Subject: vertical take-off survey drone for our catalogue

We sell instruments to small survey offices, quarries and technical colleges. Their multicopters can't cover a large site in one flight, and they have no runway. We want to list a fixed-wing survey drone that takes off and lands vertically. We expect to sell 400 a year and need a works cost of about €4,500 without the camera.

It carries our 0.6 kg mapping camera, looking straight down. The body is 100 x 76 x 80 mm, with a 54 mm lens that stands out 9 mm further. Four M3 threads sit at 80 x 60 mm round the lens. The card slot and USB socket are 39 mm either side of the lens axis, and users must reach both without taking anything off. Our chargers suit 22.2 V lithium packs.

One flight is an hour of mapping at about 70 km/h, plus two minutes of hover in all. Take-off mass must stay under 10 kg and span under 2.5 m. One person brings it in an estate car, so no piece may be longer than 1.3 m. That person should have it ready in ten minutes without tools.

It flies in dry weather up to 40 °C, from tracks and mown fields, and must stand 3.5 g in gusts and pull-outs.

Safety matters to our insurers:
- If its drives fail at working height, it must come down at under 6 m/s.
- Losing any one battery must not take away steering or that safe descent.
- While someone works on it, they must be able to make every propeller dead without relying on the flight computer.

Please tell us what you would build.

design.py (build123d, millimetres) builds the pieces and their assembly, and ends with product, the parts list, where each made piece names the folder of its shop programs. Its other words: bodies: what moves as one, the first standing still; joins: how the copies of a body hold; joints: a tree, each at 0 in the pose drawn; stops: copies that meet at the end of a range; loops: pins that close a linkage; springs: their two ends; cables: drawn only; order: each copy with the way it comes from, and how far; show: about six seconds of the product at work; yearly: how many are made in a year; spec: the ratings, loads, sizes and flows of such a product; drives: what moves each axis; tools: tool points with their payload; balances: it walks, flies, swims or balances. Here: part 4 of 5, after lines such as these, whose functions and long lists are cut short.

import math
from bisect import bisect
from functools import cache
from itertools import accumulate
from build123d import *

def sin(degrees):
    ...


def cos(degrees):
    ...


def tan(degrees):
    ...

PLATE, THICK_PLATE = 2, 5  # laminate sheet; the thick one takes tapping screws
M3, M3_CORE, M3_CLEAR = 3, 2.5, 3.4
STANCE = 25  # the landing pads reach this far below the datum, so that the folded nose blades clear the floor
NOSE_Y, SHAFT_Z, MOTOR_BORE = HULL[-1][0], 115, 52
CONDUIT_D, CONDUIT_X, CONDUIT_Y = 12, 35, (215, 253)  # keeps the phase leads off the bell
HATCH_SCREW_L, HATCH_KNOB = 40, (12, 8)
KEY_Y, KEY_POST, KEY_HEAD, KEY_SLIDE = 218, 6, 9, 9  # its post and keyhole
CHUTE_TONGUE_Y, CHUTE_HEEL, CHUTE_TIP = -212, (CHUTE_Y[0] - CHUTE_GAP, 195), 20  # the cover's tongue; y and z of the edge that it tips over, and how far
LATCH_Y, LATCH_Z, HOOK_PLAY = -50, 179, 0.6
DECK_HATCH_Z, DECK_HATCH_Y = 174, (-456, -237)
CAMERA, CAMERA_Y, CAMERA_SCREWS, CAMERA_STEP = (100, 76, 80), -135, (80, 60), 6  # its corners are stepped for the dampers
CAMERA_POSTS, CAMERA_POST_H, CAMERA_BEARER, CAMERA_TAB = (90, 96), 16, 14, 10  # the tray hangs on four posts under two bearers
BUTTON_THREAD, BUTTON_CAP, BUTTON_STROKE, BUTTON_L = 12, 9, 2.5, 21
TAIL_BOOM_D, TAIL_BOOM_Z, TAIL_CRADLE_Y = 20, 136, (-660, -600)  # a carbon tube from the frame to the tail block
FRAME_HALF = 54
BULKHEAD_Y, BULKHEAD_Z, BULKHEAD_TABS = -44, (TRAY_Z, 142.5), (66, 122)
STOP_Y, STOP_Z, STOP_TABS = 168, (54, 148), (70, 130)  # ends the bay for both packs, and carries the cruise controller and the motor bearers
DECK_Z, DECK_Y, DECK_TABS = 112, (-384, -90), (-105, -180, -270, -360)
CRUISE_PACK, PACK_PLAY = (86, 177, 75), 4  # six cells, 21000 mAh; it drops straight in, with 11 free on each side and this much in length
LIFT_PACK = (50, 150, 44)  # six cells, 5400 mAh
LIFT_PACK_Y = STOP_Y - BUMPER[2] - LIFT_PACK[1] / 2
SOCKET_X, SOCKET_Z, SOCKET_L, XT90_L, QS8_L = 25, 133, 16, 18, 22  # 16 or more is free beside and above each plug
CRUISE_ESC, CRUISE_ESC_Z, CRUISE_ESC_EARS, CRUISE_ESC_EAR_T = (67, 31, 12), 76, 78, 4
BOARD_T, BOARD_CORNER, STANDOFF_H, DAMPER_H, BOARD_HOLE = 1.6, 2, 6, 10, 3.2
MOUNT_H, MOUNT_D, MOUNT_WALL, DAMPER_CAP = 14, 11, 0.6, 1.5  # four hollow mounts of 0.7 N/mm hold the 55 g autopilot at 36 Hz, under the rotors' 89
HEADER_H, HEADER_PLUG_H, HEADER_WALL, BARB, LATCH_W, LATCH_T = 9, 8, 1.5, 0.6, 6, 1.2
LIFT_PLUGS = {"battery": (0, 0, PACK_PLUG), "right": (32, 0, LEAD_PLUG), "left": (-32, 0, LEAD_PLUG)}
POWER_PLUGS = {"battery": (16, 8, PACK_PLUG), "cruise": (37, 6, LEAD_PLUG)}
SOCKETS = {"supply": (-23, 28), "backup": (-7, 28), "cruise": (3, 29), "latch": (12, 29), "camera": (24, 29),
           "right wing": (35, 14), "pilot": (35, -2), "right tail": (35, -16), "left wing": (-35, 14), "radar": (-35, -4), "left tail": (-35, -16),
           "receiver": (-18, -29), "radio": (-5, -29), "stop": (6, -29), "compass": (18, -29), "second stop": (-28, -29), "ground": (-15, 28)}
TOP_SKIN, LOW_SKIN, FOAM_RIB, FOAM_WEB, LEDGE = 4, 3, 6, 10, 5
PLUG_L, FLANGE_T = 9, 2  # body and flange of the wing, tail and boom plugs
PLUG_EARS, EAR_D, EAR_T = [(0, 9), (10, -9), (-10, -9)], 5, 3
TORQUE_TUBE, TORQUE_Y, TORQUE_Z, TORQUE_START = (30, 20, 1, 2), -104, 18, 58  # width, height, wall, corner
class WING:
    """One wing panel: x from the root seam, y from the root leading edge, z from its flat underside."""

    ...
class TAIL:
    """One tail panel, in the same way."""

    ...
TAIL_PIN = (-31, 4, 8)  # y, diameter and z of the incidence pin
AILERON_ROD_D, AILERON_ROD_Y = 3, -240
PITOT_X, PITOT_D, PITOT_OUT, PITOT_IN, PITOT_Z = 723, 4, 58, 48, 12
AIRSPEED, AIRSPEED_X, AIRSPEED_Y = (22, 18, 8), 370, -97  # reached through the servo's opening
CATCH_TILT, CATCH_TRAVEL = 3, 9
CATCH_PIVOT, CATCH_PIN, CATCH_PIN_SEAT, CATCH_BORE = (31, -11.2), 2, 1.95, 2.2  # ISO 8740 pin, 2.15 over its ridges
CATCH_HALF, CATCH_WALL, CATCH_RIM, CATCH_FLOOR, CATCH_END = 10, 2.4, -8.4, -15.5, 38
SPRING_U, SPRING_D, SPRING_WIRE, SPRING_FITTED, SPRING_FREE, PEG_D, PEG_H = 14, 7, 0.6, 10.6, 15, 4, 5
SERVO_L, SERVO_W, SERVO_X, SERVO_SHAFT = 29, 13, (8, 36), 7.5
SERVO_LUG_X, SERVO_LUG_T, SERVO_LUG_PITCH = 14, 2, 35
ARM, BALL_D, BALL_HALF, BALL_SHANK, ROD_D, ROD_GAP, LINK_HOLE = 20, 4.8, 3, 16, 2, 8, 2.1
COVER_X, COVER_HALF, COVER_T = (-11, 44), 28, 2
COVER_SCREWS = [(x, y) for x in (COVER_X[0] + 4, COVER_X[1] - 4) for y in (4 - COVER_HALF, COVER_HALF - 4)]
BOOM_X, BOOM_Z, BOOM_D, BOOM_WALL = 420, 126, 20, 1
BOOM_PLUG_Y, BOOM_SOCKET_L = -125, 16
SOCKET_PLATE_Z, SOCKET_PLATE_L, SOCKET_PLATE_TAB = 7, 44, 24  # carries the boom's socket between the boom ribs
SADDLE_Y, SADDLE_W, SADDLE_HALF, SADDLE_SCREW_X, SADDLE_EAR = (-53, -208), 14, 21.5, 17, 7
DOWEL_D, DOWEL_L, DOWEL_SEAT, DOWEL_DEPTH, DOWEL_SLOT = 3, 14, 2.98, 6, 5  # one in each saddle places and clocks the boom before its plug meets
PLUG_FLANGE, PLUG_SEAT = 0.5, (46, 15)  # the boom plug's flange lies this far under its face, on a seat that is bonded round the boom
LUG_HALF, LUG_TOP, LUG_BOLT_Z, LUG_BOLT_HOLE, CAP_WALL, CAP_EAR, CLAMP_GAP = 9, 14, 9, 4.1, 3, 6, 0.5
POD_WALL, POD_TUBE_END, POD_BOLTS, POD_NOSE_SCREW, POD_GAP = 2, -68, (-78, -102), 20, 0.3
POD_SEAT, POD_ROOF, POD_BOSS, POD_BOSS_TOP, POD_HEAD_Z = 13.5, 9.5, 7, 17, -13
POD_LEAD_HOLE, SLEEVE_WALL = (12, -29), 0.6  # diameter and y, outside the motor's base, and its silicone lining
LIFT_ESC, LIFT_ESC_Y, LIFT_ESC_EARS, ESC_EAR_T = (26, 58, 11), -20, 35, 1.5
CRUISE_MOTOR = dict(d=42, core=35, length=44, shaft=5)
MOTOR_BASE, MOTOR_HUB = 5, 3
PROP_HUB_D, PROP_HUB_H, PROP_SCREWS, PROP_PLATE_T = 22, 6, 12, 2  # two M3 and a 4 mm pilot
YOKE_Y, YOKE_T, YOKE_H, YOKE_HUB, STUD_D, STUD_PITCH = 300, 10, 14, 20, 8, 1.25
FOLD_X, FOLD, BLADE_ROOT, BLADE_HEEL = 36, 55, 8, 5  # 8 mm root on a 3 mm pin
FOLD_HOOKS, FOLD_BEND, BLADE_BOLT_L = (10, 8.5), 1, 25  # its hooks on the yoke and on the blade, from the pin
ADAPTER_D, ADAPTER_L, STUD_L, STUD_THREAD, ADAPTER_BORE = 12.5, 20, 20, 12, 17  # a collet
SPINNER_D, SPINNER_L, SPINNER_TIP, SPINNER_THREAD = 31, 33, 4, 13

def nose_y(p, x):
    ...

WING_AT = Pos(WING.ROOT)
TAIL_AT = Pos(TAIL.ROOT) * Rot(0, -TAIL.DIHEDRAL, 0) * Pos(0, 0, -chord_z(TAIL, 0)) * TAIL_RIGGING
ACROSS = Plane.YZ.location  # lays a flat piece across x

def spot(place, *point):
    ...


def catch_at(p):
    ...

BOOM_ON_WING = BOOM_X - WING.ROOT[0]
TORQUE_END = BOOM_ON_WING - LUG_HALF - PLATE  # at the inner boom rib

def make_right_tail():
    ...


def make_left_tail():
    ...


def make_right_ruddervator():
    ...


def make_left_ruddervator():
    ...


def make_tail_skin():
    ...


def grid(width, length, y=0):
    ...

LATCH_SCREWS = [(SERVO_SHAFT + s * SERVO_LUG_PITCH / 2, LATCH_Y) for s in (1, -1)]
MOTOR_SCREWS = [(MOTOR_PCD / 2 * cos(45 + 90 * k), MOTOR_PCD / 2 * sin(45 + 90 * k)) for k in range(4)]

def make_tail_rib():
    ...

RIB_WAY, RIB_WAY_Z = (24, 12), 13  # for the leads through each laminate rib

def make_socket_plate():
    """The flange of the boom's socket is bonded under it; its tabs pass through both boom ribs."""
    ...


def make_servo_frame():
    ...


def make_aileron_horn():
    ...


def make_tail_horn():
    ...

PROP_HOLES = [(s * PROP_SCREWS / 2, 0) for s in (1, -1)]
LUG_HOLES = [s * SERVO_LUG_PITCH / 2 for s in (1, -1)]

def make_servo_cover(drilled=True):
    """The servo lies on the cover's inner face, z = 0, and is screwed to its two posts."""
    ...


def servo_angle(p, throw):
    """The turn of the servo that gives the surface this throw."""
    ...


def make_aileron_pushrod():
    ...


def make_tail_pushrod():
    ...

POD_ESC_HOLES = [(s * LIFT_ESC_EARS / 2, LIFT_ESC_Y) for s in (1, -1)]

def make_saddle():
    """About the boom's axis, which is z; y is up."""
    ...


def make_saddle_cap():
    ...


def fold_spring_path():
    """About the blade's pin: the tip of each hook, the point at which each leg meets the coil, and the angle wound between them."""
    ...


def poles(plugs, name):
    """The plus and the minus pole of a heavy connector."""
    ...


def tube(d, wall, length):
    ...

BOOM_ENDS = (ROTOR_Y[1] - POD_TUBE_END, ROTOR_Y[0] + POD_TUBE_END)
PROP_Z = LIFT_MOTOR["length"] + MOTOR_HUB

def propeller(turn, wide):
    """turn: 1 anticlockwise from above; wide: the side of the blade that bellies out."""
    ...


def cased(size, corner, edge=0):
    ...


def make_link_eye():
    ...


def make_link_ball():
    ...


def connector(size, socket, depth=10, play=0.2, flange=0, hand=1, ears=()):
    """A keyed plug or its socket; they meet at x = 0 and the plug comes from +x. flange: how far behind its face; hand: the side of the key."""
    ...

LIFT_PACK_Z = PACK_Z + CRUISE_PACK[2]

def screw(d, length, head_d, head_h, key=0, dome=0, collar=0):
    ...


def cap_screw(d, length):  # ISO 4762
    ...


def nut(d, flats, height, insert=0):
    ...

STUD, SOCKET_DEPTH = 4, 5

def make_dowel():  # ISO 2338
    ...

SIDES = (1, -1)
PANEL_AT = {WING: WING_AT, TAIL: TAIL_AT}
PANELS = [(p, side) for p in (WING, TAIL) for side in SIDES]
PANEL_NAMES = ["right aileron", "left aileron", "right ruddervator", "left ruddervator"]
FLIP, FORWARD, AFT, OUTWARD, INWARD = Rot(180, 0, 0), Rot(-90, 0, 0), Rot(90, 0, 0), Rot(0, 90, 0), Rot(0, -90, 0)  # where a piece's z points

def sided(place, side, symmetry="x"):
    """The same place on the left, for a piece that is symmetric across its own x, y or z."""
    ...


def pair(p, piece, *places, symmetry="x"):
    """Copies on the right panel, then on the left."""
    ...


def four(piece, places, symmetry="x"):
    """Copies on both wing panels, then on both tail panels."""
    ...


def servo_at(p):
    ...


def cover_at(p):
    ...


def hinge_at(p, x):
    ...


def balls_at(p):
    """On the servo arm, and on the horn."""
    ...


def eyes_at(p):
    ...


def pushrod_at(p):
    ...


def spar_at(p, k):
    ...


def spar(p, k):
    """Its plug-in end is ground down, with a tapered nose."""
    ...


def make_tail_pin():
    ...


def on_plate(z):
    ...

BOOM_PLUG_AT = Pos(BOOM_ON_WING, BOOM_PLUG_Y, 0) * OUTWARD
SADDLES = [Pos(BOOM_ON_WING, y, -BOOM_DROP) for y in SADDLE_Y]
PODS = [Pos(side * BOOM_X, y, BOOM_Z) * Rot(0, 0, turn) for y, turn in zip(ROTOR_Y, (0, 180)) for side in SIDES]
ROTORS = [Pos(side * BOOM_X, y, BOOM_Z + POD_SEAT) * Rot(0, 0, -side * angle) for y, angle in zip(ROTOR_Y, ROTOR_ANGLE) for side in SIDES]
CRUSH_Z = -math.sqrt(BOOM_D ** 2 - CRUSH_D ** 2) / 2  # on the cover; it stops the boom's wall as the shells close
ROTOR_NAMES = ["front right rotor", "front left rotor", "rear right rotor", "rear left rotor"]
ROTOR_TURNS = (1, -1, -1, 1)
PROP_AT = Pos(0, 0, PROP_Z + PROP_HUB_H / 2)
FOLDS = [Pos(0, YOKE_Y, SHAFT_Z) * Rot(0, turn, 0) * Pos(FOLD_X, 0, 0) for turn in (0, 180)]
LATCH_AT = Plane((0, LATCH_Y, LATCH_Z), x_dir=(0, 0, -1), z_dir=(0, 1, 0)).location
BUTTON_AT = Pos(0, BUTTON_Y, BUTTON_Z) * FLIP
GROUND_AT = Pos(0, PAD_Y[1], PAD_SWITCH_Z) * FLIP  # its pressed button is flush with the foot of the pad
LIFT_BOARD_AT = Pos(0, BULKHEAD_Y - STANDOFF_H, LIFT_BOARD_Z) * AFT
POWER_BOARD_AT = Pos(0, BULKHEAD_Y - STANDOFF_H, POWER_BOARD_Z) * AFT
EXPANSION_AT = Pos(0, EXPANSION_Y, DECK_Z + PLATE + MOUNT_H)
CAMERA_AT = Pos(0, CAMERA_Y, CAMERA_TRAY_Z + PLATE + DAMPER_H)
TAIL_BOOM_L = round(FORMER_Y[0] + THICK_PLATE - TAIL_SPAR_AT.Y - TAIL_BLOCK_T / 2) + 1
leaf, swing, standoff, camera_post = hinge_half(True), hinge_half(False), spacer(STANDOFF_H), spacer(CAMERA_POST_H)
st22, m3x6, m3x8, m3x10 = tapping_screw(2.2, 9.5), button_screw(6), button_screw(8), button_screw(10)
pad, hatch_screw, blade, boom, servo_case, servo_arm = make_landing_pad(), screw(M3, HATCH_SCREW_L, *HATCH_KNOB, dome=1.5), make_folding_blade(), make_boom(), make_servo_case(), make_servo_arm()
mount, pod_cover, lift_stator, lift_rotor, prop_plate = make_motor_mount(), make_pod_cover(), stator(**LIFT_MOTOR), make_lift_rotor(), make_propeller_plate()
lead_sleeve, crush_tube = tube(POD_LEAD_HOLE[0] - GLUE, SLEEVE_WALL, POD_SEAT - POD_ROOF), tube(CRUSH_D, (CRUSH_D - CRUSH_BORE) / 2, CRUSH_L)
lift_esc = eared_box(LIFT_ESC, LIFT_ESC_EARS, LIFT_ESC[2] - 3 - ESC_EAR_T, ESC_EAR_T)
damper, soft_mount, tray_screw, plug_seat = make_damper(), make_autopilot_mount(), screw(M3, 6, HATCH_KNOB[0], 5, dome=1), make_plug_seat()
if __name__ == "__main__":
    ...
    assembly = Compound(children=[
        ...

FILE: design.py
        *pair(WING, make_aileron_horn(), hinge_at(WING, WING.LINK_X - BALL_HALF - PLATE / 2) * ACROSS, symmetry="z"),  # Aileron horn
        *pair(WING, make_aileron_pushrod(), pushrod_at(WING)),  # Aileron pushrod
        sided(WING_AT * Pos(PITOT_X, nose_y(WING, PITOT_X) - PITOT_IN, PITOT_Z) * FORWARD, -1) * tube(PITOT_D, 1, PITOT_IN + PITOT_OUT),  # Pitot tube-1
        sided(WING_AT * Pos(AIRSPEED_X, AIRSPEED_Y, LOW_SKIN), -1) * cased(AIRSPEED, 1),  # Airspeed sensor-1
        # tail
        TAIL_AT * make_right_tail(),  # Right tail-1
        sided(TAIL_AT, -1) * make_left_tail(),  # Left tail-1
        *pair(TAIL, make_tail_skin(), Pos(0, 0, LOW_SKIN / 2), symmetry="z"),  # Tail skin
        *pair(TAIL, make_tail_rib(), Pos(PLATE / 2, 0, 0) * ACROSS, symmetry="z"),  # Tail rib
        *pair(TAIL, spar(TAIL, 0), spar_at(TAIL, 0)),  # Tail spar
        *pair(TAIL, make_tail_pin(), Pos(-8, TAIL_PIN[0], TAIL_PIN[2]) * OUTWARD),  # Tail pin
        TAIL_AT * make_right_ruddervator(),  # Right ruddervator-1
        sided(TAIL_AT, -1) * make_left_ruddervator(),  # Left ruddervator-1
        *pair(TAIL, make_tail_horn(), hinge_at(TAIL, TAIL.LINK_X - BALL_HALF - PLATE / 2) * ACROSS, symmetry="z"),  # Tail horn
        *pair(TAIL, make_tail_pushrod(), pushrod_at(TAIL)),  # Tail pushrod
        # hinges, servos and links
        *four(leaf, lambda p: [hinge_at(p, x) for x in p.HINGES]),  # Fixed leaf
        *four(swing, lambda p: [hinge_at(p, x) for x in p.HINGES]),  # Moving leaf
        *four(make_servo_frame(), lambda p: [cover_at(p) * Pos(0, 0, THICK_PLATE / 2)], "y"),  # Servo frame
        *four(make_servo_cover(), lambda p: [cover_at(p)], "y"),  # Servo cover
        *four(st22, lambda p: [cover_at(p) * Pos(x, y, -COVER_T) * FLIP for x, y in COVER_SCREWS]),  # Cover screw
        *four(servo_case, lambda p: [servo_at(p)], "z") + [LATCH_AT * servo_case],  # Servo case
        *four(servo_arm, lambda p: [servo_at(p)], "y") + [LATCH_AT * servo_arm],  # Servo arm
        *four(st22, lambda p: [servo_at(p) * Pos(SERVO_LUG_X, y - SERVO_SHAFT, 0) * INWARD for y in LUG_HOLES]),  # Servo screw
        *[Pos(x, y, LATCH_Z - SERVO_LUG_X) * st22 for x, y in LATCH_SCREWS],  # Latch screw
        *four(make_link_ball(), balls_at),  # Link ball
        *four(make_link_eye(), eyes_at),  # Link eye
        *four(nut(2, 4, 1.6), lambda p: [place * Pos(0, BALL_SHANK, 0) * FORWARD for place in eyes_at(p)]),  # Pushrod nut
        *four(cap_screw(2, 10), lambda p: [place * way * Pos(0, 0, BALL_HALF) for place, way in zip(balls_at(p), (INWARD, OUTWARD))]),  # Link screw
        *four(nut(2, 4, 1.6), lambda p: [place * way * Pos(0, 0, BALL_HALF + PLATE) for place, way in zip(balls_at(p), (OUTWARD, INWARD))]),  # Link nut
        # booms
        *pair(WING, make_saddle(), *(place * AFT for place in SADDLES)),  # Saddle
        *pair(WING, make_dowel(), *(place * Pos(0, 0, BOOM_D / 2 + DOWEL_DEPTH - DOWEL_L) for place in SADDLES)),  # Saddle pin
        *pair(WING, cap_screw(4, 30), *(Pos(BOOM_ON_WING + LUG_HALF + PLATE, y, LUG_BOLT_Z) * OUTWARD for y in SADDLE_Y)),  # Saddle bolt
        *pair(WING, nut(4, 7, 3.2, 1.8), *(Pos(BOOM_ON_WING - LUG_HALF - PLATE, y, LUG_BOLT_Z) * INWARD for y in SADDLE_Y)),  # Saddle nut
        *pair(WING, make_saddle_cap(), *(place * AFT for place in SADDLES)),  # Saddle cap
        *pair(WING, screw(M3, 12, 12, 2.5, collar=5), *(place * Pos(s * SADDLE_SCREW_X, 0, -CAP_EAR) * FLIP for place in SADDLES for s in SIDES)),  # Thumb screw
        *pair(WING, make_socket_plate(), Pos(BOOM_ON_WING, BOOM_PLUG_Y) * on_plate(SOCKET_PLATE_Z)),  # Socket plate
        # the keys of the two sides are mirrored, so that a boom fits one wing and one way round
        WING_AT * BOOM_PLUG_AT * connector(WING.PLUG, True, BOOM_SOCKET_L, flange=SOCKET_PLATE_Z - FLANGE_T),  # Boom socket-1
        WING_AT * BOOM_PLUG_AT * connector(WING.PLUG, False, PLUG_L, flange=PLUG_FLANGE),  # Boom plug-1
        sided(WING_AT * BOOM_PLUG_AT, -1, "z") * connector(WING.PLUG, True, BOOM_SOCKET_L, flange=SOCKET_PLATE_Z - FLANGE_T, hand=-1),  # Left boom socket-1
        sided(WING_AT * BOOM_PLUG_AT, -1, "z") * connector(WING.PLUG, False, PLUG_L, flange=PLUG_FLANGE, hand=-1),  # Left boom plug-1
        *[Pos(s * BOOM_X, 0, BOOM_Z) * boom for s in SIDES],  # Boom
        *[Pos(s * BOOM_X, BOOM_PLUG_Y, BOOM_Z) * plug_seat for s in SIDES],  # Plug seat
        *[pod * mount for pod in PODS],  # Motor mount
        *[pod * pod_cover for pod in PODS],  # Pod cover
        *[pod * Pos(0, y, POD_HEAD_Z) * FLIP * cap_screw(3, 30) for pod in PODS for y in POD_BOLTS],  # Pod bolt
        *[pod * Pos(0, y, CRUSH_Z) * crush_tube for pod in PODS for y in POD_BOLTS],  # Pod spacer
        *[pod * Pos(0, POD_NOSE_SCREW, POD_HEAD_Z) * FLIP * cap_screw(3, 20) for pod in PODS],  # Pod screw
        *[pod * Pos(0, LIFT_ESC_Y, 3 - LIFT_ESC[2]) * lift_esc for pod in PODS],  # Lift controller
        *[pod * Pos(x, y, -ESC_EAR_T) * FLIP * m3x6 for pod in PODS for x, y in POD_ESC_HOLES],  # Lift controller screw
        *[pod * Pos(0, POD_LEAD_HOLE[1], POD_ROOF) * lead_sleeve for pod in PODS],  # Lead sleeve
        *[pod * Pos(0, 0, POD_SEAT) * lift_stator for pod in PODS],  # Lift stator
        *[pod * Pos(x, y, POD_ROOF) * FLIP * m3x8 for pod in PODS for x, y in MOTOR_SCREWS],  # Lift motor screw
        *[place * lift_rotor for place in ROTORS],  # Lift rotor
        ROTORS[0] * PROP_AT * propeller(ROTOR_TURNS[0], 1),  # Front right propeller-1
        ROTORS[1] * PROP_AT * propeller(ROTOR_TURNS[1], -1),  # Front left propeller-1
        ROTORS[2] * PROP_AT * propeller(ROTOR_TURNS[2], 1),  # Rear right propeller-1
        ROTORS[3] * PROP_AT * propeller(ROTOR_TURNS[3], -1),  # Rear left propeller-1
        *[place * Pos(0, 0, PROP_Z + PROP_HUB_H + PROP_PLATE_T / 2) * prop_plate for place in ROTORS],  # Propeller plate
        *[place * Pos(x, y, PROP_Z + PROP_HUB_H + PROP_PLATE_T) * cap_screw(3, 12) for place in ROTORS for x, y in PROP_HOLES],  # Propeller screw
    ])
    assembly.move(Pos(0, 0, STANCE))


# ---------------------------------------------------------------- the product
def named(name, *numbers):
    return [f"{name}-{n}" for n in numbers]


def batch(name, k, size, skip=0):
    """The k-th batch of that many copies, from 0."""
    return named(name, *range(skip + k * size + 1, skip + (k + 1) * size + 1))


def point(place, side, *at):
    v = spot(place, *at)
    return [side * v.X, v.Y, v.Z]


def standing(at):
    """A point of the aircraft, from the floor."""
    return list(Vector(at) + Vector(0, 0, STANCE))


def way(place, side, *direction):
    v = spot(place, *direction) - place.position
    return [side * v.X, v.Y, v.Z]


def made(material, finish, *names):
    return {name: {"folder": name.lower().replace(" ", "_"), "material": material, "finish": finish} for name in names}


def bought(what, finish, material, grams, **more):
    return {"bought": what, "finish": finish, "material": material, "grams": grams, **more}


def carbon(d, bore, length, note=""):
    what = f"carbon fibre tube {d} x {bore} x {length:.0f}" if bore else f"carbon fibre rod {d} x {length:.0f}"
    return bought(what + note, "#1c1c1e plastic", "carbon fibre", round(math.pi / 4 * (d * d - bore * bore) * length * 0.00155, 1))


def thread(male, d, start, end):
    return {"male": male, "d": d, "pitch": {2: 0.4, 3: 0.5, STUD_D: STUD_PITCH, BUTTON_THREAD: 0.75}[d], "from": list(start), "to": list(end)}


def spacer_threads(height):
    return [thread(True, 3, (0, 0, 0), (0, 0, -STUD)), thread(False, 3, (0, 0, height), (0, 0, height - SOCKET_DEPTH))]


GREY, BLACK, WHITE, DARK_METAL = "#4b4c4f plastic", "#1e1e20 plastic", "#f0f0ee plastic", "#2b2b2e paint"
LIFT_MOTOR_NAME = "brushless outrunner motor 4614, 370 rpm/V, 22 V 900 W, two ball bearings"
CRUISE_MOTOR_NAME = "brushless outrunner motor 3520, 500 rpm/V, 22 V 1000 W, two ball bearings"
SERVO_NAME, HINGE_NAME, LINK_NAME = "digital metal-gear servo 29 x 13 x 31, 6 V, 0.5 N m, with arm", "pinned nylon hinge 16 x 23", "ball link M2, 4.8 mm ball"
MOTOR_THREADS = [thread(False, 3, (x, y, 0), (x, y, MOTOR_BASE + 1)) for x, y in MOTOR_SCREWS]
STOP_NAME = "latching push-button switch 12 mm, two poles, IP67, 30 V 2 A, gold contacts"
GROUND_NAME = "spring-return push-button switch 12 mm, two poles, IP67, 30 V 2 A, gold contacts"
PROPELLERS = [name.replace("rotor", "propeller").capitalize() for name in ROTOR_NAMES]

pieces = {
    # the bead foam weighs 30 kg/m3 at most
    **made("foam", GREY, "Right fuselage", "Left fuselage", "Battery hatch", "Deck hatch", "Parachute cover", "Right wing", "Left wing", "Wing skin", "Right aileron", "Left aileron",
           "Right tail", "Left tail", "Tail skin", "Right ruddervator", "Left ruddervator"),
    **made("foam", "black foam", "Landing pad", "Switch pad", "Battery bumper", "Battery buffer"),
    **made("phenolic laminate", BLACK, "Side plate", "Battery tray", "Bulkhead", "Battery stop", "Deck", "Latch plate", "Hatch rim", "Firewall", "Wing rib", "Wing plate", "Hatch tongue",
           "Boom rib", "Socket plate", "Pad bearer", "Boom former", "Servo frame", "Aileron horn", "Tail horn", "Cover hook", "Torque rib", "Motor bearer", "Camera bearer",
           "Camera tray", "Button plate"),
    **made("ABS", BLACK, "Parachute box"),
    **made("PA6-GF30", BLACK, "Catch housing", "Servo cover", "Pod cover", "Plug seat"),
    **made("ASA", WHITE, "Wing catch", "Hatch catch"),
    **made("ASA", "#9a9b9d plastic", "Tail catch"),
    **made("ASA", "#3c3c42 plastic", "Nose cap"),
    **made("aluminium A380", DARK_METAL, "Motor mount"),
    **made("aluminium 7075-T6", "black anodised aluminium", "Tail rib", "Tail plate"),  # the catch's window leaves narrow bars in both
    **made("aluminium 6061-T6", "black anodised aluminium", "Saddle", "Saddle cap", "Propeller plate", "Tail block"),
    **made("aluminium 6061-T6", "aluminium", "Yoke", "Propeller adapter", "Collet ring", "Spinner"),
    **made("stainless steel 304", "stainless steel", "Catch spring", "Fold spring", "Aileron pushrod", "Tail pushrod"),
    **made("FR4", BLACK, "Lift board", "Power board", "Expansion board", "Core board"),
    **{name: carbon(d, d - 2, reach + inboard, f", one end ground to {d - play:g} and tapered to order")
       for name, (_, d, reach, inboard), play in zip(("Main spar", "Rear spar", "Tail spar"), WING.SPARS + TAIL.SPARS, WING.SPAR_PLAY + TAIL.SPAR_PLAY)},
    **{name: carbon(d + 2, d, 2 * WING.ROOT[0], ", bore H8, mouths chamfered to order") for name, (_, d, _, _) in zip(("Main cross tube", "Rear cross tube"), WING.SPARS)},
    "Boom": carbon(BOOM_D, BOOM_D - 2 * BOOM_WALL, BOOM_ENDS[1] - BOOM_ENDS[0], ", drilled and slotted to order"),
    "Tail boom": carbon(TAIL_BOOM_D, TAIL_BOOM_D - 2, TAIL_BOOM_L, ", roll-wrapped with 45 degree plies"),
    "Torque tube": bought(f"carbon fibre rectangular tube 30 x 20 x {TORQUE_END - TORQUE_START}, wall 1, roll-wrapped with 45 degree plies", "#1c1c1e plastic", "carbon fibre", 34),
    "Aileron rod": carbon(AILERON_ROD_D, 0, WING.FLAP[1] - WING.FLAP[0] - 20),
    "Tail pin": carbon(TAIL_PIN[1], 0, 30, ", pointed to order"),
    "Lift stator": bought(LIFT_MOTOR_NAME, "copper", "aluminium", 100, threads=MOTOR_THREADS),
    "Lift rotor": bought(LIFT_MOTOR_NAME, DARK_METAL, "steel", 70, threads=[thread(False, 3, (x, y, PROP_Z), (x, y, PROP_Z - 5.5)) for x, y in PROP_HOLES]),
    "Cruise stator": bought(CRUISE_MOTOR_NAME, "copper", "aluminium", 125, threads=MOTOR_THREADS),
    "Cruise rotor": bought(CRUISE_MOTOR_NAME, DARK_METAL, "steel", 90),
    **{name: bought(f"carbon propeller 17 x 5.8, {'CCW' if turn > 0 else 'CW'}", "#2a2a2c plastic", "carbon fibre", 26) for name, turn in zip(PROPELLERS, ROTOR_TURNS)},
    "Folding blade": bought("carbon folding propeller blade 14 x 9.5, 8 mm root", BLACK, "carbon fibre", 13),
    "Lift controller": bought("brushless speed controller 22 V 50 A", BLACK, "aluminium", 30),
    "Cruise controller": bought("brushless speed controller 22 V 80 A with brake", "aluminium", "aluminium", 62),
    "Servo case": bought(SERVO_NAME, BLACK, "PA6", 18),
    "Servo arm": bought(SERVO_NAME, "#b02020 plastic", "aluminium", 2),
    "Fixed leaf": bought(HINGE_NAME, GREY, "PA6", 0.4),
    "Moving leaf": bought(HINGE_NAME, GREY, "PA6", 0.3),
    "Link eye": bought(LINK_NAME, BLACK, "PA6", 0.3, threads=[thread(False, 2, (0, BALL_SHANK, 0), (0, ROD_GAP - 1.5, 0))]),
    "Link ball": bought(LINK_NAME, "brass", "brass", 0.4),
    "Cruise battery": bought("lithium battery 6S 22.2 V 21000 mAh with 80 A fuse, protection, thermistor and lifting loops", "#2d3a55 plastic", "PC", 2400),
    "Lift battery": bought("lithium battery 6S 22.2 V 5400 mAh with 100 A slow fuse, protection and thermistor", "#55585c plastic", "PC", 780),
    "Strap": bought("hook-and-loop battery strap 20 x 500", "#c0281e fabric", "fabric", 8),
    "Battery socket": bought("connector XT90 panel socket 90 A", "#e0b020 plastic", "PA6", 8),
    "Battery plug": bought("connector XT90-S anti-spark plug 90 A", "#e0b020 plastic", "PA6", 8),
    "Lift socket": bought("connector QS8 panel socket 110 A, 300 A peak", BLACK, "PA6", 17),
    "Lift plug": bought("connector QS8-S anti-spark plug 110 A, 300 A peak", BLACK, "PA6", 17),
    "Pack header": bought("connector, keyed and latching board socket, 2 x 160 A, 14 mm pitch", BLACK, "PA6", 7),
    "Pack plug": bought("connector, keyed and latching plug, 2 x 160 A, 14 mm pitch", BLACK, "PA6", 7),
    "Lead header": bought("connector, keyed and latching board socket, 2 x 80 A, 11 mm pitch", BLACK, "PA6", 4),
    "Lead plug": bought("connector, keyed and latching plug, 2 x 80 A, 11 mm pitch", BLACK, "PA6", 4),
    **{f"{where} {half}": bought(f"connector {half}, 2 x 75 A and 9 signal contacts, key {key}, flanged", BLACK, "PA6", 5)
       for where, key in (("Boom", "A"), ("Left boom", "B")) for half in ("socket", "plug")},
    **{f"Wing {half}": bought(f"connector {half}, 2 x 75 A and 9 signal contacts, key A, three ears with M2 inserts", BLACK, "PA6", 6,
                              threads=[thread(False, 2, (s * PLATE, y, s * z), (s * (PLATE + EAR_T), y, s * z)) for y, z in PLUG_EARS]) for half, s in (("socket", -1), ("plug", 1))},
    **{f"Tail {half}": bought(f"connector {half}, 3 x 3 A", BLACK, "PA6", 1) for half in ("socket", "plug")},
    "Camera": bought("42 megapixel mapping camera module 5 V 8 W, with SD card slot and USB-C socket", BLACK, "aluminium", 600,
                     threads=[thread(False, 3, (x, y, 0), (x, y, 6)) for x, y in grid(*CAMERA_SCREWS)]),
    "Stop switch": bought(STOP_NAME, BLACK, "aluminium", 5, threads=[thread(True, BUTTON_THREAD, (0, 0, 0), (0, 0, -12))]),
    "Stop button": bought(STOP_NAME, "#c0281e plastic", "PA6", 0.6),
    "Ground switch": bought(GROUND_NAME, BLACK, "aluminium", 5),
    "Ground button": bought(GROUND_NAME, BLACK, "PA6", 0.6),
    "Stop nut": bought("panel nut M12 x 0.75", "brass", "brass", 1.2, threads=[thread(False, BUTTON_THREAD, (0, 0, 0), (0, 0, 2.5))]),
    "RTK receiver": bought("GNSS RTK/PPK receiver module 71 x 46, 20 Hz, 5 V 2 W", "#1f6b3a plastic", "FR4", 26),
    "Data link": bought("long-range radio modem 5 V 4 W", "aluminium", "aluminium", 28),
    "Satellite antenna": bought("helical GNSS antenna, SMA", "#3a3b3e plastic", "ABS", 22),
    "Link antenna": bought("whip antenna 900 MHz, SMA", BLACK, "ABS", 9),
    "Compass": bought("compass module 5 V 0.1 W", WHITE, "ABS", 9),
    "Radar": bought("millimetre-wave radar altimeter 5 V 1.5 W", WHITE, "ABS", 30),
    "Pitot tube": bought("pitot-static tube 4 x 106", "aluminium", "aluminium", 3),
    "Airspeed sensor": bought("differential pressure airspeed sensor 5 V 0.1 W", BLACK, "ABS", 4),
    # it lets 10 kg down at 4.8 m/s
    "Parachute": bought("annular high-drag parachute 2.0 m, Cd 2.2, ultralight ripstop nylon, with bridle and spring-loaded pilot chute, packed", "#e06a1b fabric", "fabric", 250),
    "Standoff": bought("hexagon standoff M3 x 6, male-female", "brass", "brass", 1, threads=spacer_threads(STANDOFF_H)),
    "Camera post": bought("hexagon standoff M3 x 16, male-female", "black anodised aluminium", "aluminium", 1, threads=spacer_threads(CAMERA_POST_H)),
    "Damper": bought("silicone vibration mount 8 x 10, M3 male-female, hexagon caps", "#3a62b0 plastic", "silicone", 1.5, threads=spacer_threads(DAMPER_H)),
    "Autopilot mount": bought("hollow silicone ball mount 11 x 14, 0.7 N/mm, for 10 to 25 g, M3 male-female, hexagon caps", "#8a8c90 rubber", "silicone", 1.3, threads=spacer_threads(MOUNT_H)),
    "Tray screw": bought("thumb screw M3 x 6, steel with a knurled nylon head and a locking patch", BLACK, "stainless steel", 1, threads=[thread(True, 3, (0, 0, 0), (0, 0, -6))]),
    "Hatch screw": bought(f"thumb screw M3 x {HATCH_SCREW_L}, steel with a knurled nylon head", WHITE, "stainless steel", 3, threads=[thread(True, 3, (0, 0, 0), (0, 0, -HATCH_SCREW_L))]),
    "Thumb screw": bought("knurled thumb screw DIN 464 M3 x 12 with nylon locking patch", "stainless steel", "stainless steel", 3.8, threads=[thread(True, 3, (0, 0, 0), (0, 0, -12))]),
    "Blade bolt": bought(f"folding propeller bolt M3 x {BLADE_BOLT_L}, plain shank {BLADE_BOLT_L - 6}, class 12.9", "blackened steel", "steel", 1.7,
                         threads=[thread(True, 3, (0, 0, 6 - BLADE_BOLT_L), (0, 0, -BLADE_BOLT_L))]),

    "Spring spacer": bought("flanged spacer 5 x 3.2 x 6, flange 9 x 0.5", "aluminium", "aluminium", 0.3),
    "Conduit": bought("glass-fibre tube 12 x 10 x 38", BLACK, "glass fibre", 2.4),
    "Catch pin": bought("grooved pin ISO 8740 2 x 20", "stainless steel", "stainless steel", 0.5),
    "Pod spacer": bought("round spacer 5 x 3.2 x 18", "black anodised aluminium", "aluminium", 0.6),
    "Lead sleeve": bought("silicone sleeve 12 x 4", "black rubber", "silicone", 0.1),
    "Magnet": {"bought": "MAGNET 10x3", "finish": "chrome"},
    # metal threads without a nylon insert or patch go in with medium thread locker; the clinch nuts are the broaching kind for laminate
    **{name: {"bought": what, "finish": "stainless steel"} for what, names in {
        "TAPPING 2.2x9.5": ["Cover screw", "Servo screw", "Nose screw", "Latch screw"], "TAPPING 2.9x9.5": ["Catch screw"], "ISO7089 M4": ["Catch washer"], "CLINCH M3": ["Rim nut", "Data link nut"],
        "ISO7380 M3x6": ["Board screw", "Camera screw", "Lift controller screw", "Data link screw"], "ISO7380 M3x8": ["Lift motor screw"],
        "ISO7380 M3x10": ["Cruise motor screw", "Cruise controller screw"],
        "ISO7045 M2x5": ["Plug screw"], "ISO2338 3x14": ["Saddle pin"],
        "ISO4762 M2x10": ["Link screw"], "ISO4762 M3x12": ["Propeller screw"], "ISO4762 M3x20": ["Pod screw"], "ISO4762 M3x30": ["Pod bolt"], "ISO4762 M4x30": ["Saddle bolt"],
        "ISO4032 M2": ["Link nut", "Pushrod nut"], "ISO4032 M3": ["Cruise controller nut"], "ISO4035 M3": ["Standoff nut"],
        "ISO10511 M3": ["Blade nut"], "ISO10511 M4": ["Saddle nut"]}.items() for name in names},
}
pieces["Propeller adapter"]["threads"] = [thread(True, 8, (0, 0, ADAPTER_L + STUD_L), (0, 0, ADAPTER_L + STUD_L - STUD_THREAD))]
pieces["Spinner"]["threads"] = [thread(False, 8, (0, 0, 0), (0, 0, SPINNER_THREAD))]

bodies, joints, joins, loops, stops, springs, drives = {"frame": ["Right fuselage-1"]}, [], [], [], [], [], []
UP, DOWN, FORE, BACK, RIGHT, LEFT = [0, 0, 1], [0, 0, -1], [0, 1, 0], [0, -1, 0], [1, 0, 0], [-1, 0, 0]
SERVO_RATING = {"rated": 0.35, "peak": 0.5, "speed": 400}


def hinge(name, copies, at, axis, on="frame", **more):
    bodies[name] = copies
    joints.append({"name": name, "type": "hinge", "on": on, "moves": name, "at": standing(at), "axis": list(axis), **more})


def slide(name, kind, copies, at, axis, **more):
    hinge(name, copies, at, axis, **more)
    joints[-1]["type"] = kind


def join(how, first, *others):
    joins.extend([first, other, how] for other in others)


def put(copies, source=None, travel=40, **more):
    step = {"put": [copies] if isinstance(copies, str) else copies, **more}
    return {**step, "from": source, "travel": travel} if source else step


def group(name, *steps):
    return {"group": name, "steps": list(steps)}


# The inner frame with its boards and the parachute latch.
CROSS_PLATES = ["Battery tray-1", "Bulkhead-1", "Battery stop-1", "Deck-1", "Latch plate-1", *named("Pad bearer", 1, 2), *named("Boom former", 1, 2), *named("Camera bearer", 1, 2)]
CROSS_TUBES = ["Main cross tube-1", "Rear cross tube-1"]
HALVES = ["Right fuselage-1", "Left fuselage-1"]
BATTERY_SOCKETS, BATTERY_PLUGS = ["Battery socket-1", "Lift socket-1"], ["Battery plug-1", "Lift plug-1"]
BOOM_SOCKETS, BOOM_PLUGS = ["Boom socket-1", "Left boom socket-1"], ["Boom plug-1", "Left boom plug-1"]
BOARD_HEADERS = {"Lift board-1": ["Pack header-1", *named("Lead header", 1, 2)], "Power board-1": ["Pack header-2", "Lead header-3"]}
BOARD_PLUGS = [name.replace("header", "plug") for headers in BOARD_HEADERS.values() for name in headers]
for k, half in enumerate(HALVES, 1):
    join("glue", f"Side plate-{k}", *CROSS_PLATES, *CROSS_TUBES)
    join("glue", half, f"Side plate-{k}", f"Wing plate-{k}", f"Tail plate-{k}", *CROSS_TUBES, "Firewall-1", "Hatch rim-1", "Radar-1", "Link antenna-1",
         "Tail boom-1", "Tail block-1", "Landing pad-1", "Switch pad-1", *named("Pad bearer", 1, 2), "Magnet-1", f"Motor bearer-{k}", "Button plate-1")
    join("glue", f"Motor bearer-{k}", "Battery stop-1", "Firewall-1")
    join("glue", f"Wing plate-{k}", *CROSS_TUBES)
    join("glue", f"Tail plate-{k}", "Tail block-1")
    join("glue", "Bulkhead-1", BATTERY_SOCKETS[k - 1])
    join("press", BATTERY_SOCKETS[k - 1], BATTERY_PLUGS[k - 1])  # held by its sprung contacts and pulled by hand
    join("press", "Hatch rim-1", f"Rim nut-{k}")
    join("press", "Deck-1", f"Data link nut-{k}")
    join("tie", f"Strap-{k}", "Battery tray-1", "Cruise battery-1", "Lift battery-1")  # closed by hook and loop
for name, headers in BOARD_HEADERS.items():
    join("solder", name, *headers)
for name in BOARD_PLUGS:
    join("snap", name, name.replace("plug", "header"))
join("glue", *HALVES)
join("glue", "Switch pad-1", "Ground switch-1")
join("glue", "Tail boom-1", *named("Boom former", 1, 2), "Tail block-1")
join("glue", "Left fuselage-1", "Conduit-1")
join("glue", "Bulkhead-1", "Battery bumper-1")
join("glue", "Battery stop-1", "Battery bumper-2", *named("Battery buffer", 1, 2))
join("glue", "Battery hatch-1", "Hatch catch-1")
join("glue", "Deck hatch-1", "Satellite antenna-1", "Compass-1", "Hatch tongue-1", "Magnet-2")
join("magnet", "Magnet-1", "Magnet-2")
join("glue", "Parachute cover-1", "Cover hook-1", "Hatch tongue-2")
join("glue", "Deck-1", "Parachute box-1")
join("rests", "Parachute-1", "Parachute box-1")
join("glue", "Pitot tube-1", "Left wing-1")
join("glue", "Airspeed sensor-1", "Wing skin-2")
# The latch's arm lies over the cover's hook. When it swings off, the pilot chute's spring, 10 N, tips the cover over its rear edge, which draws the tongue from under the fuselage's lip.
# The cover has no hinge: it flies off on a lanyard with the pilot chute, and nothing stands in the way of the canopy, which they draw from its box.
# With the battery hatch off, the servo lies open from above: a finger swings the arm, and a driver reaches its screws.
hinge("parachute latch", ["Servo arm-5"], LATCH_AT.position, UP, range=[0, 90])
drives.append({"joint": "parachute latch", "by": ["Servo case-5", "Servo arm-5"], **SERVO_RATING})
COVER_WAY = [0, sin(CHUTE_TIP), cos(CHUTE_TIP)]
slide("parachute cover", "turn-slide", ["Parachute cover-1", "Cover hook-1", "Hatch tongue-2"], (0, *CHUTE_HEEL), COVER_WAY, about=RIGHT,
      range={"turn": [0, CHUTE_TIP], "slide": [0, 120]}, comes_out=True, after={"parachute latch": 90}, holds_by="load")
stops.append({"joint": "parachute cover.turn", "at": 0, "between": ["Parachute cover-1", "Right fuselage-1"]})
slide("stop button", "slide", ["Stop button-1"], BUTTON_AT.position, DOWN, range=[0, BUTTON_STROKE], holds_by=["Stop switch-1", "Stop button-1"])
slide("ground button", "slide", ["Ground button-1"], GROUND_AT.position, DOWN, range=[0, BUTTON_STROKE], holds_by=["Ground switch-1", "Ground button-1"])

# Both power boards and the cruise controller are fitted and wired on the open frame, on the bench. Every pair of heavy leads ends in one keyed plug that latches on its board;
# for service the camera's tray comes off, a finger reaches the latches, and a board comes off by four screws in the battery bay and leaves through the belly.
order = [
    *(group(name[:-2].lower(), put(name), put(headers, BACK), put(batch("Standoff", k, 4), FORE), put(batch("Standoff nut", k + 1, 4), BACK)) for k, (name, headers) in enumerate(BOARD_HEADERS.items())),
    group("bulkhead", put("Bulkhead-1"), put(BATTERY_SOCKETS, BACK), put("@lift board", BACK), put("@power board", BACK), put(batch("Board screw", 0, 8), FORE), put("Battery bumper-1", FORE),
          put(BOARD_PLUGS, BACK, 20)),
    group("battery stop", put("Battery stop-1"), put("Cruise controller-1", FORE), put(named("Cruise controller screw", 1, 2), BACK),
          put(named("Cruise controller nut", 1, 2), FORE), put(["Battery bumper-2", *named("Battery buffer", 1, 2)], BACK), put(named("Motor bearer", 1, 2), FORE)),
    group("deck", put("Deck-1"), put(named("Data link nut", 1, 2), UP), put(batch("Autopilot mount", 0, 4) + batch("Standoff", 3, 4), UP), put(batch("Standoff nut", 1, 8, 4), DOWN)),
    *(group(f"camera bearer {k + 1}", put(f"Camera bearer-{k + 1}"), put(named("Camera post", k + 1, k + 3), DOWN), put(named("Standoff nut", k + 21, k + 23), UP)) for k in range(2)),
    group("stop button", put("Button plate-1"), put(["Stop switch-1", "Stop button-1"], DOWN), put("Stop nut-1", UP)),
    group("inner frame", put("Side plate-2"), *(put(name, RIGHT, 130) for name in ("Battery tray-1", "@bulkhead", "@battery stop", "@deck", CROSS_PLATES[4:-2],
                                                                                "@camera bearer 1", "@camera bearer 2", "Side plate-1")),
          put(CROSS_TUBES, RIGHT, 240), put("Tail boom-1", BACK, 60), put("Tail block-1", BACK)),
    put("Left fuselage-1"), put("Conduit-1", RIGHT, 60), put("@inner frame", RIGHT, 130), put(["Link antenna-1", "Magnet-1"], RIGHT, 60), put("@stop button", RIGHT, 60),
    put("Right fuselage-1", RIGHT, 130), put(["Landing pad-1", "Radar-1"], DOWN),
    group("switch pad", put("Switch pad-1"), put(["Ground switch-1", "Ground button-1"], DOWN)), put("@switch pad", DOWN),
    put("Servo case-5", UP, 70), put(named("Latch screw", 1, 2), UP, 60),
    put("Data link-1", DOWN, 90), put(named("Data link screw", 1, 2), DOWN, 90),
    group("rim", put("Hatch rim-1"), put(named("Rim nut", 1, 2), DOWN)), put("@rim", UP, 60),
    group("autopilot", put("Expansion board-1"), put(batch("Standoff", 2, 4), UP), put(batch("Standoff nut", 0, 4), DOWN), put("Core board-1", UP), put(batch("Board screw", 2, 4), UP)),
    put(["@autopilot"], UP, 100), put("RTK receiver-1", UP, 100), put(batch("Board screw", 3, 4) + batch("Board screw", 4, 4), UP, 100),
    group("camera", put("Camera-1"), put(batch("Damper", 0, 4), DOWN), put("Camera tray-1", DOWN), put(batch("Camera screw", 0, 4), DOWN)),
    put("@camera", DOWN, 120), put(batch("Tray screw", 0, 4), DOWN),
]

# The cruise drive. The blades open by their own spin, from 300 rpm; their springs fold them back when the motor stops, and hold them clear of the floor in a landing.
# The spinner's right-hand thread tightens under drive. At 6 N m it closes the collet, which then holds 5 N m and 2 kN on the motor's shaft.
hinge("cruise propeller", ["Cruise rotor-1", "Propeller adapter-1", "Collet ring-1", "Yoke-1", "Spinner-1",
                           *(f"{name}-{k}" for name in ("Blade bolt", "Blade nut", "Spring spacer", "Fold spring") for k in (1, 2))], (0, YOKE_Y, SHAFT_Z), FORE)
join("clamp", "Propeller adapter-1", "Cruise rotor-1")
drives.append({"joint": "cruise propeller", "by": ["Cruise stator-1", "Cruise rotor-1"], "rated": 0.6, "peak": 1.1, "speed": 9000 * 6})
BLADE_NAMES = ["right blade", "left blade"]
for k, (name, place, axis) in enumerate(zip(BLADE_NAMES, FOLDS, (UP, DOWN)), 1):
    hinge(name, [f"Folding blade-{k}"], place.position, axis, on="cruise propeller", range=[0, FOLD])
    on_yoke, on_blade = (standing(spot(place, *tip)) for tip in fold_spring_path()[0])
    springs.append({"copy": f"Fold spring-{k}", "from": ["cruise propeller", on_yoke], "to": [name, on_blade]})
    stops += [{"joint": name, "at": at, "between": [f"Folding blade-{k}", "Yoke-1"]} for at in (0, FOLD)]
order += [
    group("cruise motor", put("Firewall-1"), put(["Cruise stator-1", "Cruise rotor-1"], BACK), put(batch("Cruise motor screw", 0, 4), FORE)),
    put("@cruise motor", FORE, 60), put("Nose cap-1", FORE, 60), put(named("Nose screw", 1, 2), FORE), put("Propeller adapter-1", FORE), put("Collet ring-1", FORE, 50),
    group("folding propeller", put("Yoke-1"), put("Folding blade-1", RIGHT), put("Folding blade-2", LEFT),
          *(put(f"{name}-{k}", side) for k, head, foot in ((1, UP, DOWN), (2, DOWN, UP))
            for name, side in (("Fold spring", head), ("Spring spacer", head), ("Blade bolt", head), ("Blade nut", foot)))),
    put("@folding propeller", FORE, 130), put("Spinner-1", FORE),
]

leaves = [batch("{} leaf", k, 5) for k in range(2)] + [batch("{} leaf", k, 3, 10) for k in range(2)]
for i, ((p, side), surface) in enumerate(zip(PANELS, PANEL_NAMES)):
    at, n, k = PANEL_AT[p], i + 1, i % 2 + 1
    hand, kind = ("Right", "Left")[i % 2], "Wing" if p is WING else "Tail"
    link = "Aileron" if p is WING else "Tail"
    foam, flap_copy = f"{hand} {kind.lower()}-1", f"{surface.capitalize()}-1"
    skin, rib, plate, button = (f"{kind} {part}-{k}" for part in ("skin", "rib", "plate", "catch"))
    spars = [f"Main spar-{k}", f"Rear spar-{k}"] if p is WING else [f"Tail spar-{k}", f"Tail pin-{k}"]
    fixed, moving = ([name.format(half) for name in leaves[i]] for half in ("Fixed", "Moving"))
    balls, eyes, screws, nuts = (batch(f"Link {part}", i, 2) for part in ("ball", "eye", "screw", "nut"))
    locks, ends = batch("Pushrod nut", i, 2), [way(at * pushrod_at(p), side, 0, 0, end) for end in (1, -1)]
    on_flap = [f"{link} horn-{k}"] + ([f"Aileron rod-{k}"] if p is WING else [])
    out, inboard, above, below = way(at, side, 1, 0, 0), way(at, side, -1, 0, 0), way(at, side, 0, 0, 1), way(at, side, 0, 0, -1)
    axis = [side * v for v in out]
    hinge(f"{surface} servo", [f"Servo arm-{n}", balls[0], screws[0], nuts[0]], point(at * servo_at(p), side, 0, 0, 0), axis, range=[servo_angle(p, throw) for throw in p.THROW])
    hinge(f"{surface} pushrod", [f"{link} pushrod-{k}", *eyes, *locks], point(at * balls_at(p)[0], side, 0, 0, 0), axis, on=f"{surface} servo")
    hinge(surface, [flap_copy, *on_flap, *moving, balls[1], screws[1], nuts[1]], point(at * hinge_at(p, p.HINGES[0]), side, 0, 0, 0), axis)
    loops.append({"between": [f"{surface} pushrod", surface], "at": standing(point(at * balls_at(p)[1], side, 0, 0, 0)), "axis": axis})
    drives.append({"joint": f"{surface} servo", "by": [f"Servo case-{n}", f"Servo arm-{n}"], **SERVO_RATING})
    latch, name = at * catch_at(p), f"{hand} {kind} catch".lower()
    hinge(name, [button], point(latch, side, CATCH_PIVOT[0], 0, CATCH_PIVOT[1]), [-side * v for v in way(latch, side, 0, 1, 0)], range=[0, CATCH_TRAVEL])
    stops += [{"joint": name, "at": end, "between": [button, other]} for end, other in ((0, rib), (CATCH_TRAVEL, f"Catch housing-{n}"))]
    seat, top = (standing(point(latch, side, SPRING_U, 0, CATCH_FLOOR + z)) for z in (0, SPRING_FITTED))
    springs.append({"copy": f"Catch spring-{n}", "from": ["frame", seat], "to": [name, top]})
    join("glue", plate, f"Catch housing-{n}")
    join("press", f"Catch housing-{n}", f"Catch pin-{n}")
    join("glue", foam, skin, rib, *spars, *fixed)
    join("glue", rib, *spars)
    join("glue", skin, f"Servo frame-{n}")
    join("glue", flap_copy, *on_flap, *moving)
    inside, on_skin = [put(spars, below)], [f"Servo frame-{n}"]
    on_plate_steps, on_rib_steps = [put([f"Catch housing-{n}", f"{kind} socket-{k}"], inboard, 50)], [put(f"{kind} plug-{k}", out)]
    if p is TAIL:
        join("glue", plate, f"Tail socket-{k}")
        join("glue", rib, f"Tail plug-{k}")
    else:
        ribs, saddles, pins, torque_ribs = (batch(part, i, 2) for part in ("Boom rib", "Saddle", "Saddle pin", "Torque rib"))
        on_plate_steps.append(put(batch("Plug screw", 2 * i, 3), out))
        on_rib_steps.append(put(batch("Plug screw", 2 * i + 1, 3), inboard))
        for torque_rib in torque_ribs:
            join("glue", torque_rib, *spars, skin, f"Torque tube-{k}")
        join("glue", ribs[0], torque_ribs[1])
        for saddle, pin in zip(saddles, pins):
            join("press", saddle, pin)
            order.append(group(saddle.lower(), put(saddle), put(pin, below)))
        for boom_rib in ribs:
            join("glue", boom_rib, *spars, skin, f"Socket plate-{k}")
        join("glue", f"Socket plate-{k}", BOOM_SOCKETS[i])
        join("glue", f"Plug seat-{k}", f"Boom-{k}", BOOM_PLUGS[i])
        order.append(group(f"{surface} socket", put(f"Socket plate-{k}"), put(BOOM_SOCKETS[i], below)))
        order.append(group(f"{surface} spars", put(ribs[0]), put(spars, inboard, 650), *(put(f"@{saddle.lower()}", out) for saddle in saddles), put(f"@{surface} socket", out),
                           put(ribs[1], out, 620), put(batch("Saddle bolt", i, 2), out), put(batch("Saddle nut", i, 2), inboard),
                           *(put(copy, inboard, 420) for copy in (torque_ribs[1], f"Torque tube-{k}", torque_ribs[0]))))
        inside = [put(f"@{surface} spars", below, 60)] + ([put("Pitot tube-1", FORE, 60)] if side < 0 else [])
        on_skin += ["Airspeed sensor-1"] if side < 0 else []
    order += [
        group(f"{surface} root", put(plate), *on_plate_steps), put(f"@{surface} root", out),
        group(f"{surface} rib", put(rib), *on_rib_steps), put(f"@{surface} rib", out, 50),
        put(f"Catch spring-{n}", way(latch, side, 0, 0, 1), 20), put(button, path=[way(latch, side, 1.1, 0, 2.3), way(latch, side, 0, 0, 20)]), put(f"Catch pin-{n}", way(latch, side, 0, 1, 0), 24),
        group(f"{surface} skin", put(skin), put(on_skin, above)),
        group(f"{surface} surface", put(flap_copy), put(on_flap, below)),
        group(f"{surface} servo", put(f"Servo cover-{n}"), put([f"Servo case-{n}", f"Servo arm-{n}"], above), put(batch("Servo screw", i, 2), inboard)),
        group(f"{surface} link", put(f"{link} pushrod-{k}"), *(put(copies, end) for lock, eye, ball, end in zip(locks, eyes, balls, ends) for copies in (lock, [eye, ball]))),
        group(f"{surface} panel", put(foam), *inside, put(f"@{surface} skin", below, 60), *(put(list(both), below) for both in zip(fixed, moving)),
              put(f"@{surface} surface", above, 60), put(f"@{surface} servo", below), put(batch("Cover screw", i, 4), below), put(f"@{surface} link", below),
              put(screws[0], inboard, 12), put(nuts[0], out, 6), put(screws[1], out, 12), put(nuts[1], inboard, 6)),
        put(f"@{surface} panel", out, 120),  # it is bonded to its root rib while that is latched home
    ]

# The booms and lift rotors.
for i, name in enumerate(ROTOR_NAMES):
    n, screws = i + 1, batch("Propeller screw", i, 2)
    hinge(name, [f"Lift rotor-{n}", f"{PROPELLERS[i]}-1", f"Propeller plate-{n}", *screws], ROTORS[i].position, UP)
    drives.append({"joint": name, "by": [f"Lift stator-{n}", f"Lift rotor-{n}"], "rated": 0.5, "peak": 0.9, "speed": 7000 * 6})
    join("glue", f"Motor mount-{n}", f"Lead sleeve-{n}")
    join("glue", f"Boom-{i % 2 + 1}", *batch("Pod spacer", i, 2))
    order.append(group(f"pod {n}", put(f"Motor mount-{n}"), put(f"Lead sleeve-{n}", UP), put([f"Lift stator-{n}", f"Lift rotor-{n}"], UP), put(batch("Lift motor screw", i, 4), DOWN),
                       put(f"Lift controller-{n}", DOWN), put(batch("Lift controller screw", i, 2), DOWN)))
for i in range(2):
    pods = [step for n in (i + 1, i + 3) for step in (put(f"@pod {n}", UP), put(batch("Pod spacer", n - 1, 2), DOWN), put(f"Pod cover-{n}", DOWN),
                                                    put(batch("Pod bolt", n - 1, 2) + [f"Pod screw-{n}"], DOWN))]
    order += [group(f"boom {i + 1}", put(f"Boom-{i + 1}"), put(f"Plug seat-{i + 1}", UP), put(BOOM_PLUGS[i], UP), *pods), put(f"@boom {i + 1}", DOWN, 60),
              put(batch("Saddle cap", i, 2), DOWN), put(batch("Thumb screw", i, 4), DOWN)]
order += [
    put([f"{name}-1" for name in PROPELLERS], UP), put(batch("Propeller plate", 0, 4), UP), put(batch("Propeller screw", 0, 8), UP),
    put("Parachute box-1", UP, 100), put("Parachute-1", UP, 100),
    group("parachute cover", put("Parachute cover-1"), put(["Cover hook-1", "Hatch tongue-2"], DOWN)),
    put("@parachute cover", COVER_WAY, 60, turn={"at": standing((0, *CHUTE_HEEL)), "axis": RIGHT, "angle": CHUTE_TIP}),
    put("Servo arm-5", UP, turn={"at": standing(LATCH_AT.position), "axis": UP, "angle": 90}),
    group("deck hatch", put("Deck hatch-1"), put(["Magnet-2", "Hatch tongue-1"], DOWN), put(["Satellite antenna-1", "Compass-1"], UP)),
    put("@deck hatch", path=[[0, 12, 0], [0, 0, 40]], turn={"at": standing((0, DECK_HATCH_Y[0], DECK_HATCH_Z + 8)), "axis": RIGHT, "angle": 7}),
    put("Cruise battery-1", UP, 170), put("Lift battery-1", UP, 100),
    put(named("Strap", 1, 2), in_place="tied"), put(BATTERY_PLUGS, path=[[0, 30, 0], [0, 0, 100]]),
    group("battery hatch", put("Battery hatch-1"), put("Hatch catch-1", UP), put("Catch washer-1", DOWN), put("Catch screw-1", DOWN)),
    put("@battery hatch", path=[[0, KEY_SLIDE, 0], [0, 0, 60]]), put(named("Hatch screw", 1, 2), UP, 50),
]

AWG8, AWG10, AWG12, AWG14, AWG16, HARNESS, SIGNAL, COAX, RIBBON, BRIDLE, LANYARD = 6.4, 5, 4, 3.2, 2.4, 4, 2.6, 2, 1.4, 2.2, 0.8
RED_WIRE, BLACK_WIRE, GREY_WIRE = "#c0281e rubber", "black rubber", "#8a8c90 rubber"
POLES = [("+", RED_WIRE, 1), ("-", BLACK_WIRE, -1)]
CORRIDOR, UNDER_DECK, OVER_DECK, DECK_WAY = FRAME_HALF + 13, DECK_Z - 5, 146, -228
BAY_WAY, SOCKET_BACK = -80, -10
CAMERA_TOP = CAMERA_AT.position.Z - CAMERA_STEP + CAMERA[2]


def cable(d, finish, *path):
    """A lead along straight runs, with bends of a little over three diameters' radius."""
    path = [Vector(p) for p in path]
    runs = [(b - a).normalized() for a, b in zip(path, path[1:])]
    through = [(path[0], runs[0])]
    for corner, before, after in zip(path[1:], runs, runs[1:]):
        reach = 3.2 * d * tan(before.get_angle(after) / 2)
        through += [(corner - before * reach, before), (corner + after * reach, after)]
    return {"d": d, "finish": finish, "through": [["frame", standing(at), list(heading)] for at, heading in [*through, (path[-1], runs[-1])]]}


def terminal(board_at, xy, out, start=0):
    """A terminal of a board, and the point that far above it."""
    return [spot(board_at, *xy, BOARD_T + z) for z in (start, out)]


def from_plug(board_at, plugs, name, pole, d, reach=3.4):
    """The back of a heavy plug, and the first corner of its lead."""
    back = HEADER_H + HEADER_PLUG_H
    return terminal(board_at, poles(plugs, name)[pole], back + reach * d, back)


def from_socket(name, z=OVER_DECK):
    return terminal(EXPANSION_AT, SOCKETS[name], z - EXPANSION_AT.position.Z - BOARD_T)


def under_deck(name, z=UNDER_DECK):
    """From a front socket over the board's edge and down through the deck's window."""
    x = SOCKETS[name][0]
    return [*from_socket(name), (x, DECK_WAY, OVER_DECK), (x, DECK_WAY, z)]


def on(place, side, *points):
    return [point(place, side, *p) for p in points]


def to_boom_socket(side, lane):
    """From the wing's plug through the inner boom rib, then forward to the socket."""
    x, y = BOOM_ON_WING + 3 * lane, WING.PLUG_Y - 5 * lane
    return on(WING_AT, side, (PLUG_L, y, RIB_WAY_Z), (x, y, RIB_WAY_Z), (x, BOOM_PLUG_Y - WING.PLUG[0] / 2, RIB_WAY_Z))


# Rails:
#   lift, 22.2 V from the 5400 mAh pack, 55 A in hover and 140 A for seconds: 100 A slow fuse in the pack, QS8-S plug, 8 AWG to the lift board,
#     12 AWG through the wing and boom plugs, 14 AWG in the booms
#   cruise, 22.2 V from the 21000 mAh pack, 13 A in cruise, 45 A in the climb and 58 A for seconds: 80 A fuse in the pack, XT90-S plug, power board, 12 AWG to the cruise controller
#   main supply, 6.4 V 5 A and 5.4 V 5 A: two step-down converters behind a 5 A fuse on the power board, from the cruise pack; harness "supply"
#   backup supply, 5.2 V 5 A: a third converter behind a 3 A fuse on the lift board, from the lift pack; harness "backup"
#   avionics, 5 V, and ruddervators, 5.7 V: on the expansion board each is fed through diodes by its main converter and by the backup, which takes over at 4.8 V and then gives 3.6 A;
#     either pack alone keeps the autopilot, the ruddervators and the parachute latch alive; ailerons and camera are shed on the backup, where the lift rotors take over roll
#   every 5 V lead that leaves the expansion board has its own current limiter, which cuts in within microseconds, so that no short outside reaches the autopilot or the latch:
#     1.9 A at most for the latch and the data link, 1.1 A for the left wing, radar, RTK receiver, compass and pilot's receiver
#   3.3 V 0.3 A: regulator on the core board, which plugs into the expansion board
# Drives and sensors, each on its socket of the expansion board:
#   four lift motors, 35 A peak: a 50 A controller in each pod, three phase leads; throttle through the wing harness and the boom
#   cruise motor, 58 A peak, started in the air only: 80 A controller with brake, three phase leads; throttle lead "cruise"
#   aileron and ruddervator servos, 1.2 A stalled: on the 6 V and 5.7 V rails, each behind its own resettable fuse; wing harnesses, tail leads
#   latch servo, 1 A stalled: on the avionics rail, behind its own limiter; lead "latch"
#   pack voltages and currents: shunts on the lift and power boards, in the two supply harnesses
#   camera (trigger and exposure), RTK receiver, data link, radar and compass: a lead each; airspeed sensor: left wing harness, two hoses to the pitot tube
#   inertial unit, barometer, 4 GB log memory and USB port: on the core board; antennas: a coaxial lead each; socket "pilot" takes a safety pilot's receiver
# The stop button, leads "stop" and "second stop", either of which is enough, cuts all five drives without the autopilot: pressed, it shuts a gate on the expansion board that holds every throttle line low, and the controllers switch off.
#   It is pressed before the packs go in and let out last. A lead that breaks, or is shorted to ground, can't stop the rotors in flight; the autopilot arms only once it has read the button both ways on both leads.
#   The gate ignores any closing under 50 ms, and opens 5 s after the button is let out.
# The ground switch, lead "ground", holds the cruise motor's throttle line low in the same way while the aircraft stands; the autopilot arms only while it reads that switch pressed.
# Cooling air enters by the nose cap's two inlets, for the windings, and by the chin inlet, for the bell; it passes controller, packs and boards, and leaves by the belly outlet.
# A grey lead is a harness of 2 to 9 cores with its return and its plugs, and a coaxial lead has its screen; each is drawn as one strand
cables = []
for pole, colour, s in POLES:
    front, back = BULKHEAD_Y + PLATE, BULKHEAD_Y + PLATE - SOCKET_L
    x, lane, z = -SOCKET_X + 7 * s, CRUISE_PACK[0] / 2 + 5, SOCKET_Z + 5 * s + 2
    cables.append(cable(AWG8, colour, (x, front + QS8_L, SOCKET_Z), (x, -9, SOCKET_Z), (-lane, 14 + 4 * s, z), (-lane, 122, z), (-LIFT_PACK[0] / 2, LIFT_PACK_Y + 68, z)))
    start = from_plug(LIFT_BOARD_AT, LIFT_PLUGS, "battery", pole, AWG8, 4)
    cables.append(cable(AWG8, colour, *start, (x, back - 3.4 * AWG8 + 2, SOCKET_Z), (x, back, SOCKET_Z)))
    x, z = SOCKET_X + 6 * s, SOCKET_Z - 4 * s + 3
    cables.append(cable(AWG10, colour, (x, front + XT90_L, SOCKET_Z), (x, -12, SOCKET_Z), (lane, 14 - 4 * s, z), (lane, 112, z), (35 + 4 * s, 133, LIFT_PACK_Z)))
    start = from_plug(POWER_BOARD_AT, POWER_PLUGS, "battery", pole, AWG12)
    cables.append(cable(AWG12, colour, *start, *[(10, start[1].Y, 115.5)] * (s < 0), (x, start[1].Y, SOCKET_Z), (x, back, SOCKET_Z)))
    cables.append(cable(AWG12, colour, *from_plug(POWER_BOARD_AT, POWER_PLUGS, "cruise", pole, AWG12, 3.5), (CORRIDOR, BAY_WAY, 92 + 5 * s),
                        (CORRIDOR - 5, STOP_Y + 20, CRUISE_ESC_Z + 9 * s), (CRUISE_ESC[0] / 2, STOP_Y + 9, CRUISE_ESC_Z + 9 * s)))
    for side, hand in zip(SIDES, ("right", "left")):
        y, z = WING.PLUG_Y + 10 * s, WING.ROOT[2] + WING.PLUG_Z
        cables.append(cable(AWG12, colour, *from_plug(LIFT_BOARD_AT, LIFT_PLUGS, hand, pole, AWG12), (side * CORRIDOR, BAY_WAY, 61 + 5 * s),
                            (side * (CORRIDOR + 3), y, 104 + 6 * s), (side * (CORRIDOR + 3), y, z), (side * (WING.ROOT[0] + SOCKET_BACK), y, z)))
        cables.append(cable(AWG12, colour, *to_boom_socket(side, -s)))
for k in (-1, 0, 1):
    x, y, z = -CRUISE_MOTOR["d"] / 2 - 3.5, NOSE_Y - MOTOR_BASE / 2, SHAFT_Z + 3.3 * k
    cables.append(cable(AWG14, BLACK_WIRE, (-30, STOP_Y + PLATE + CRUISE_ESC[2], 84 + 4 * k), (-30, 192 - 2 * k, 84 + 4 * k), (-CONDUIT_X, 206 - 2 * k, z), (-CONDUIT_X, y, z), (x, y, z)))
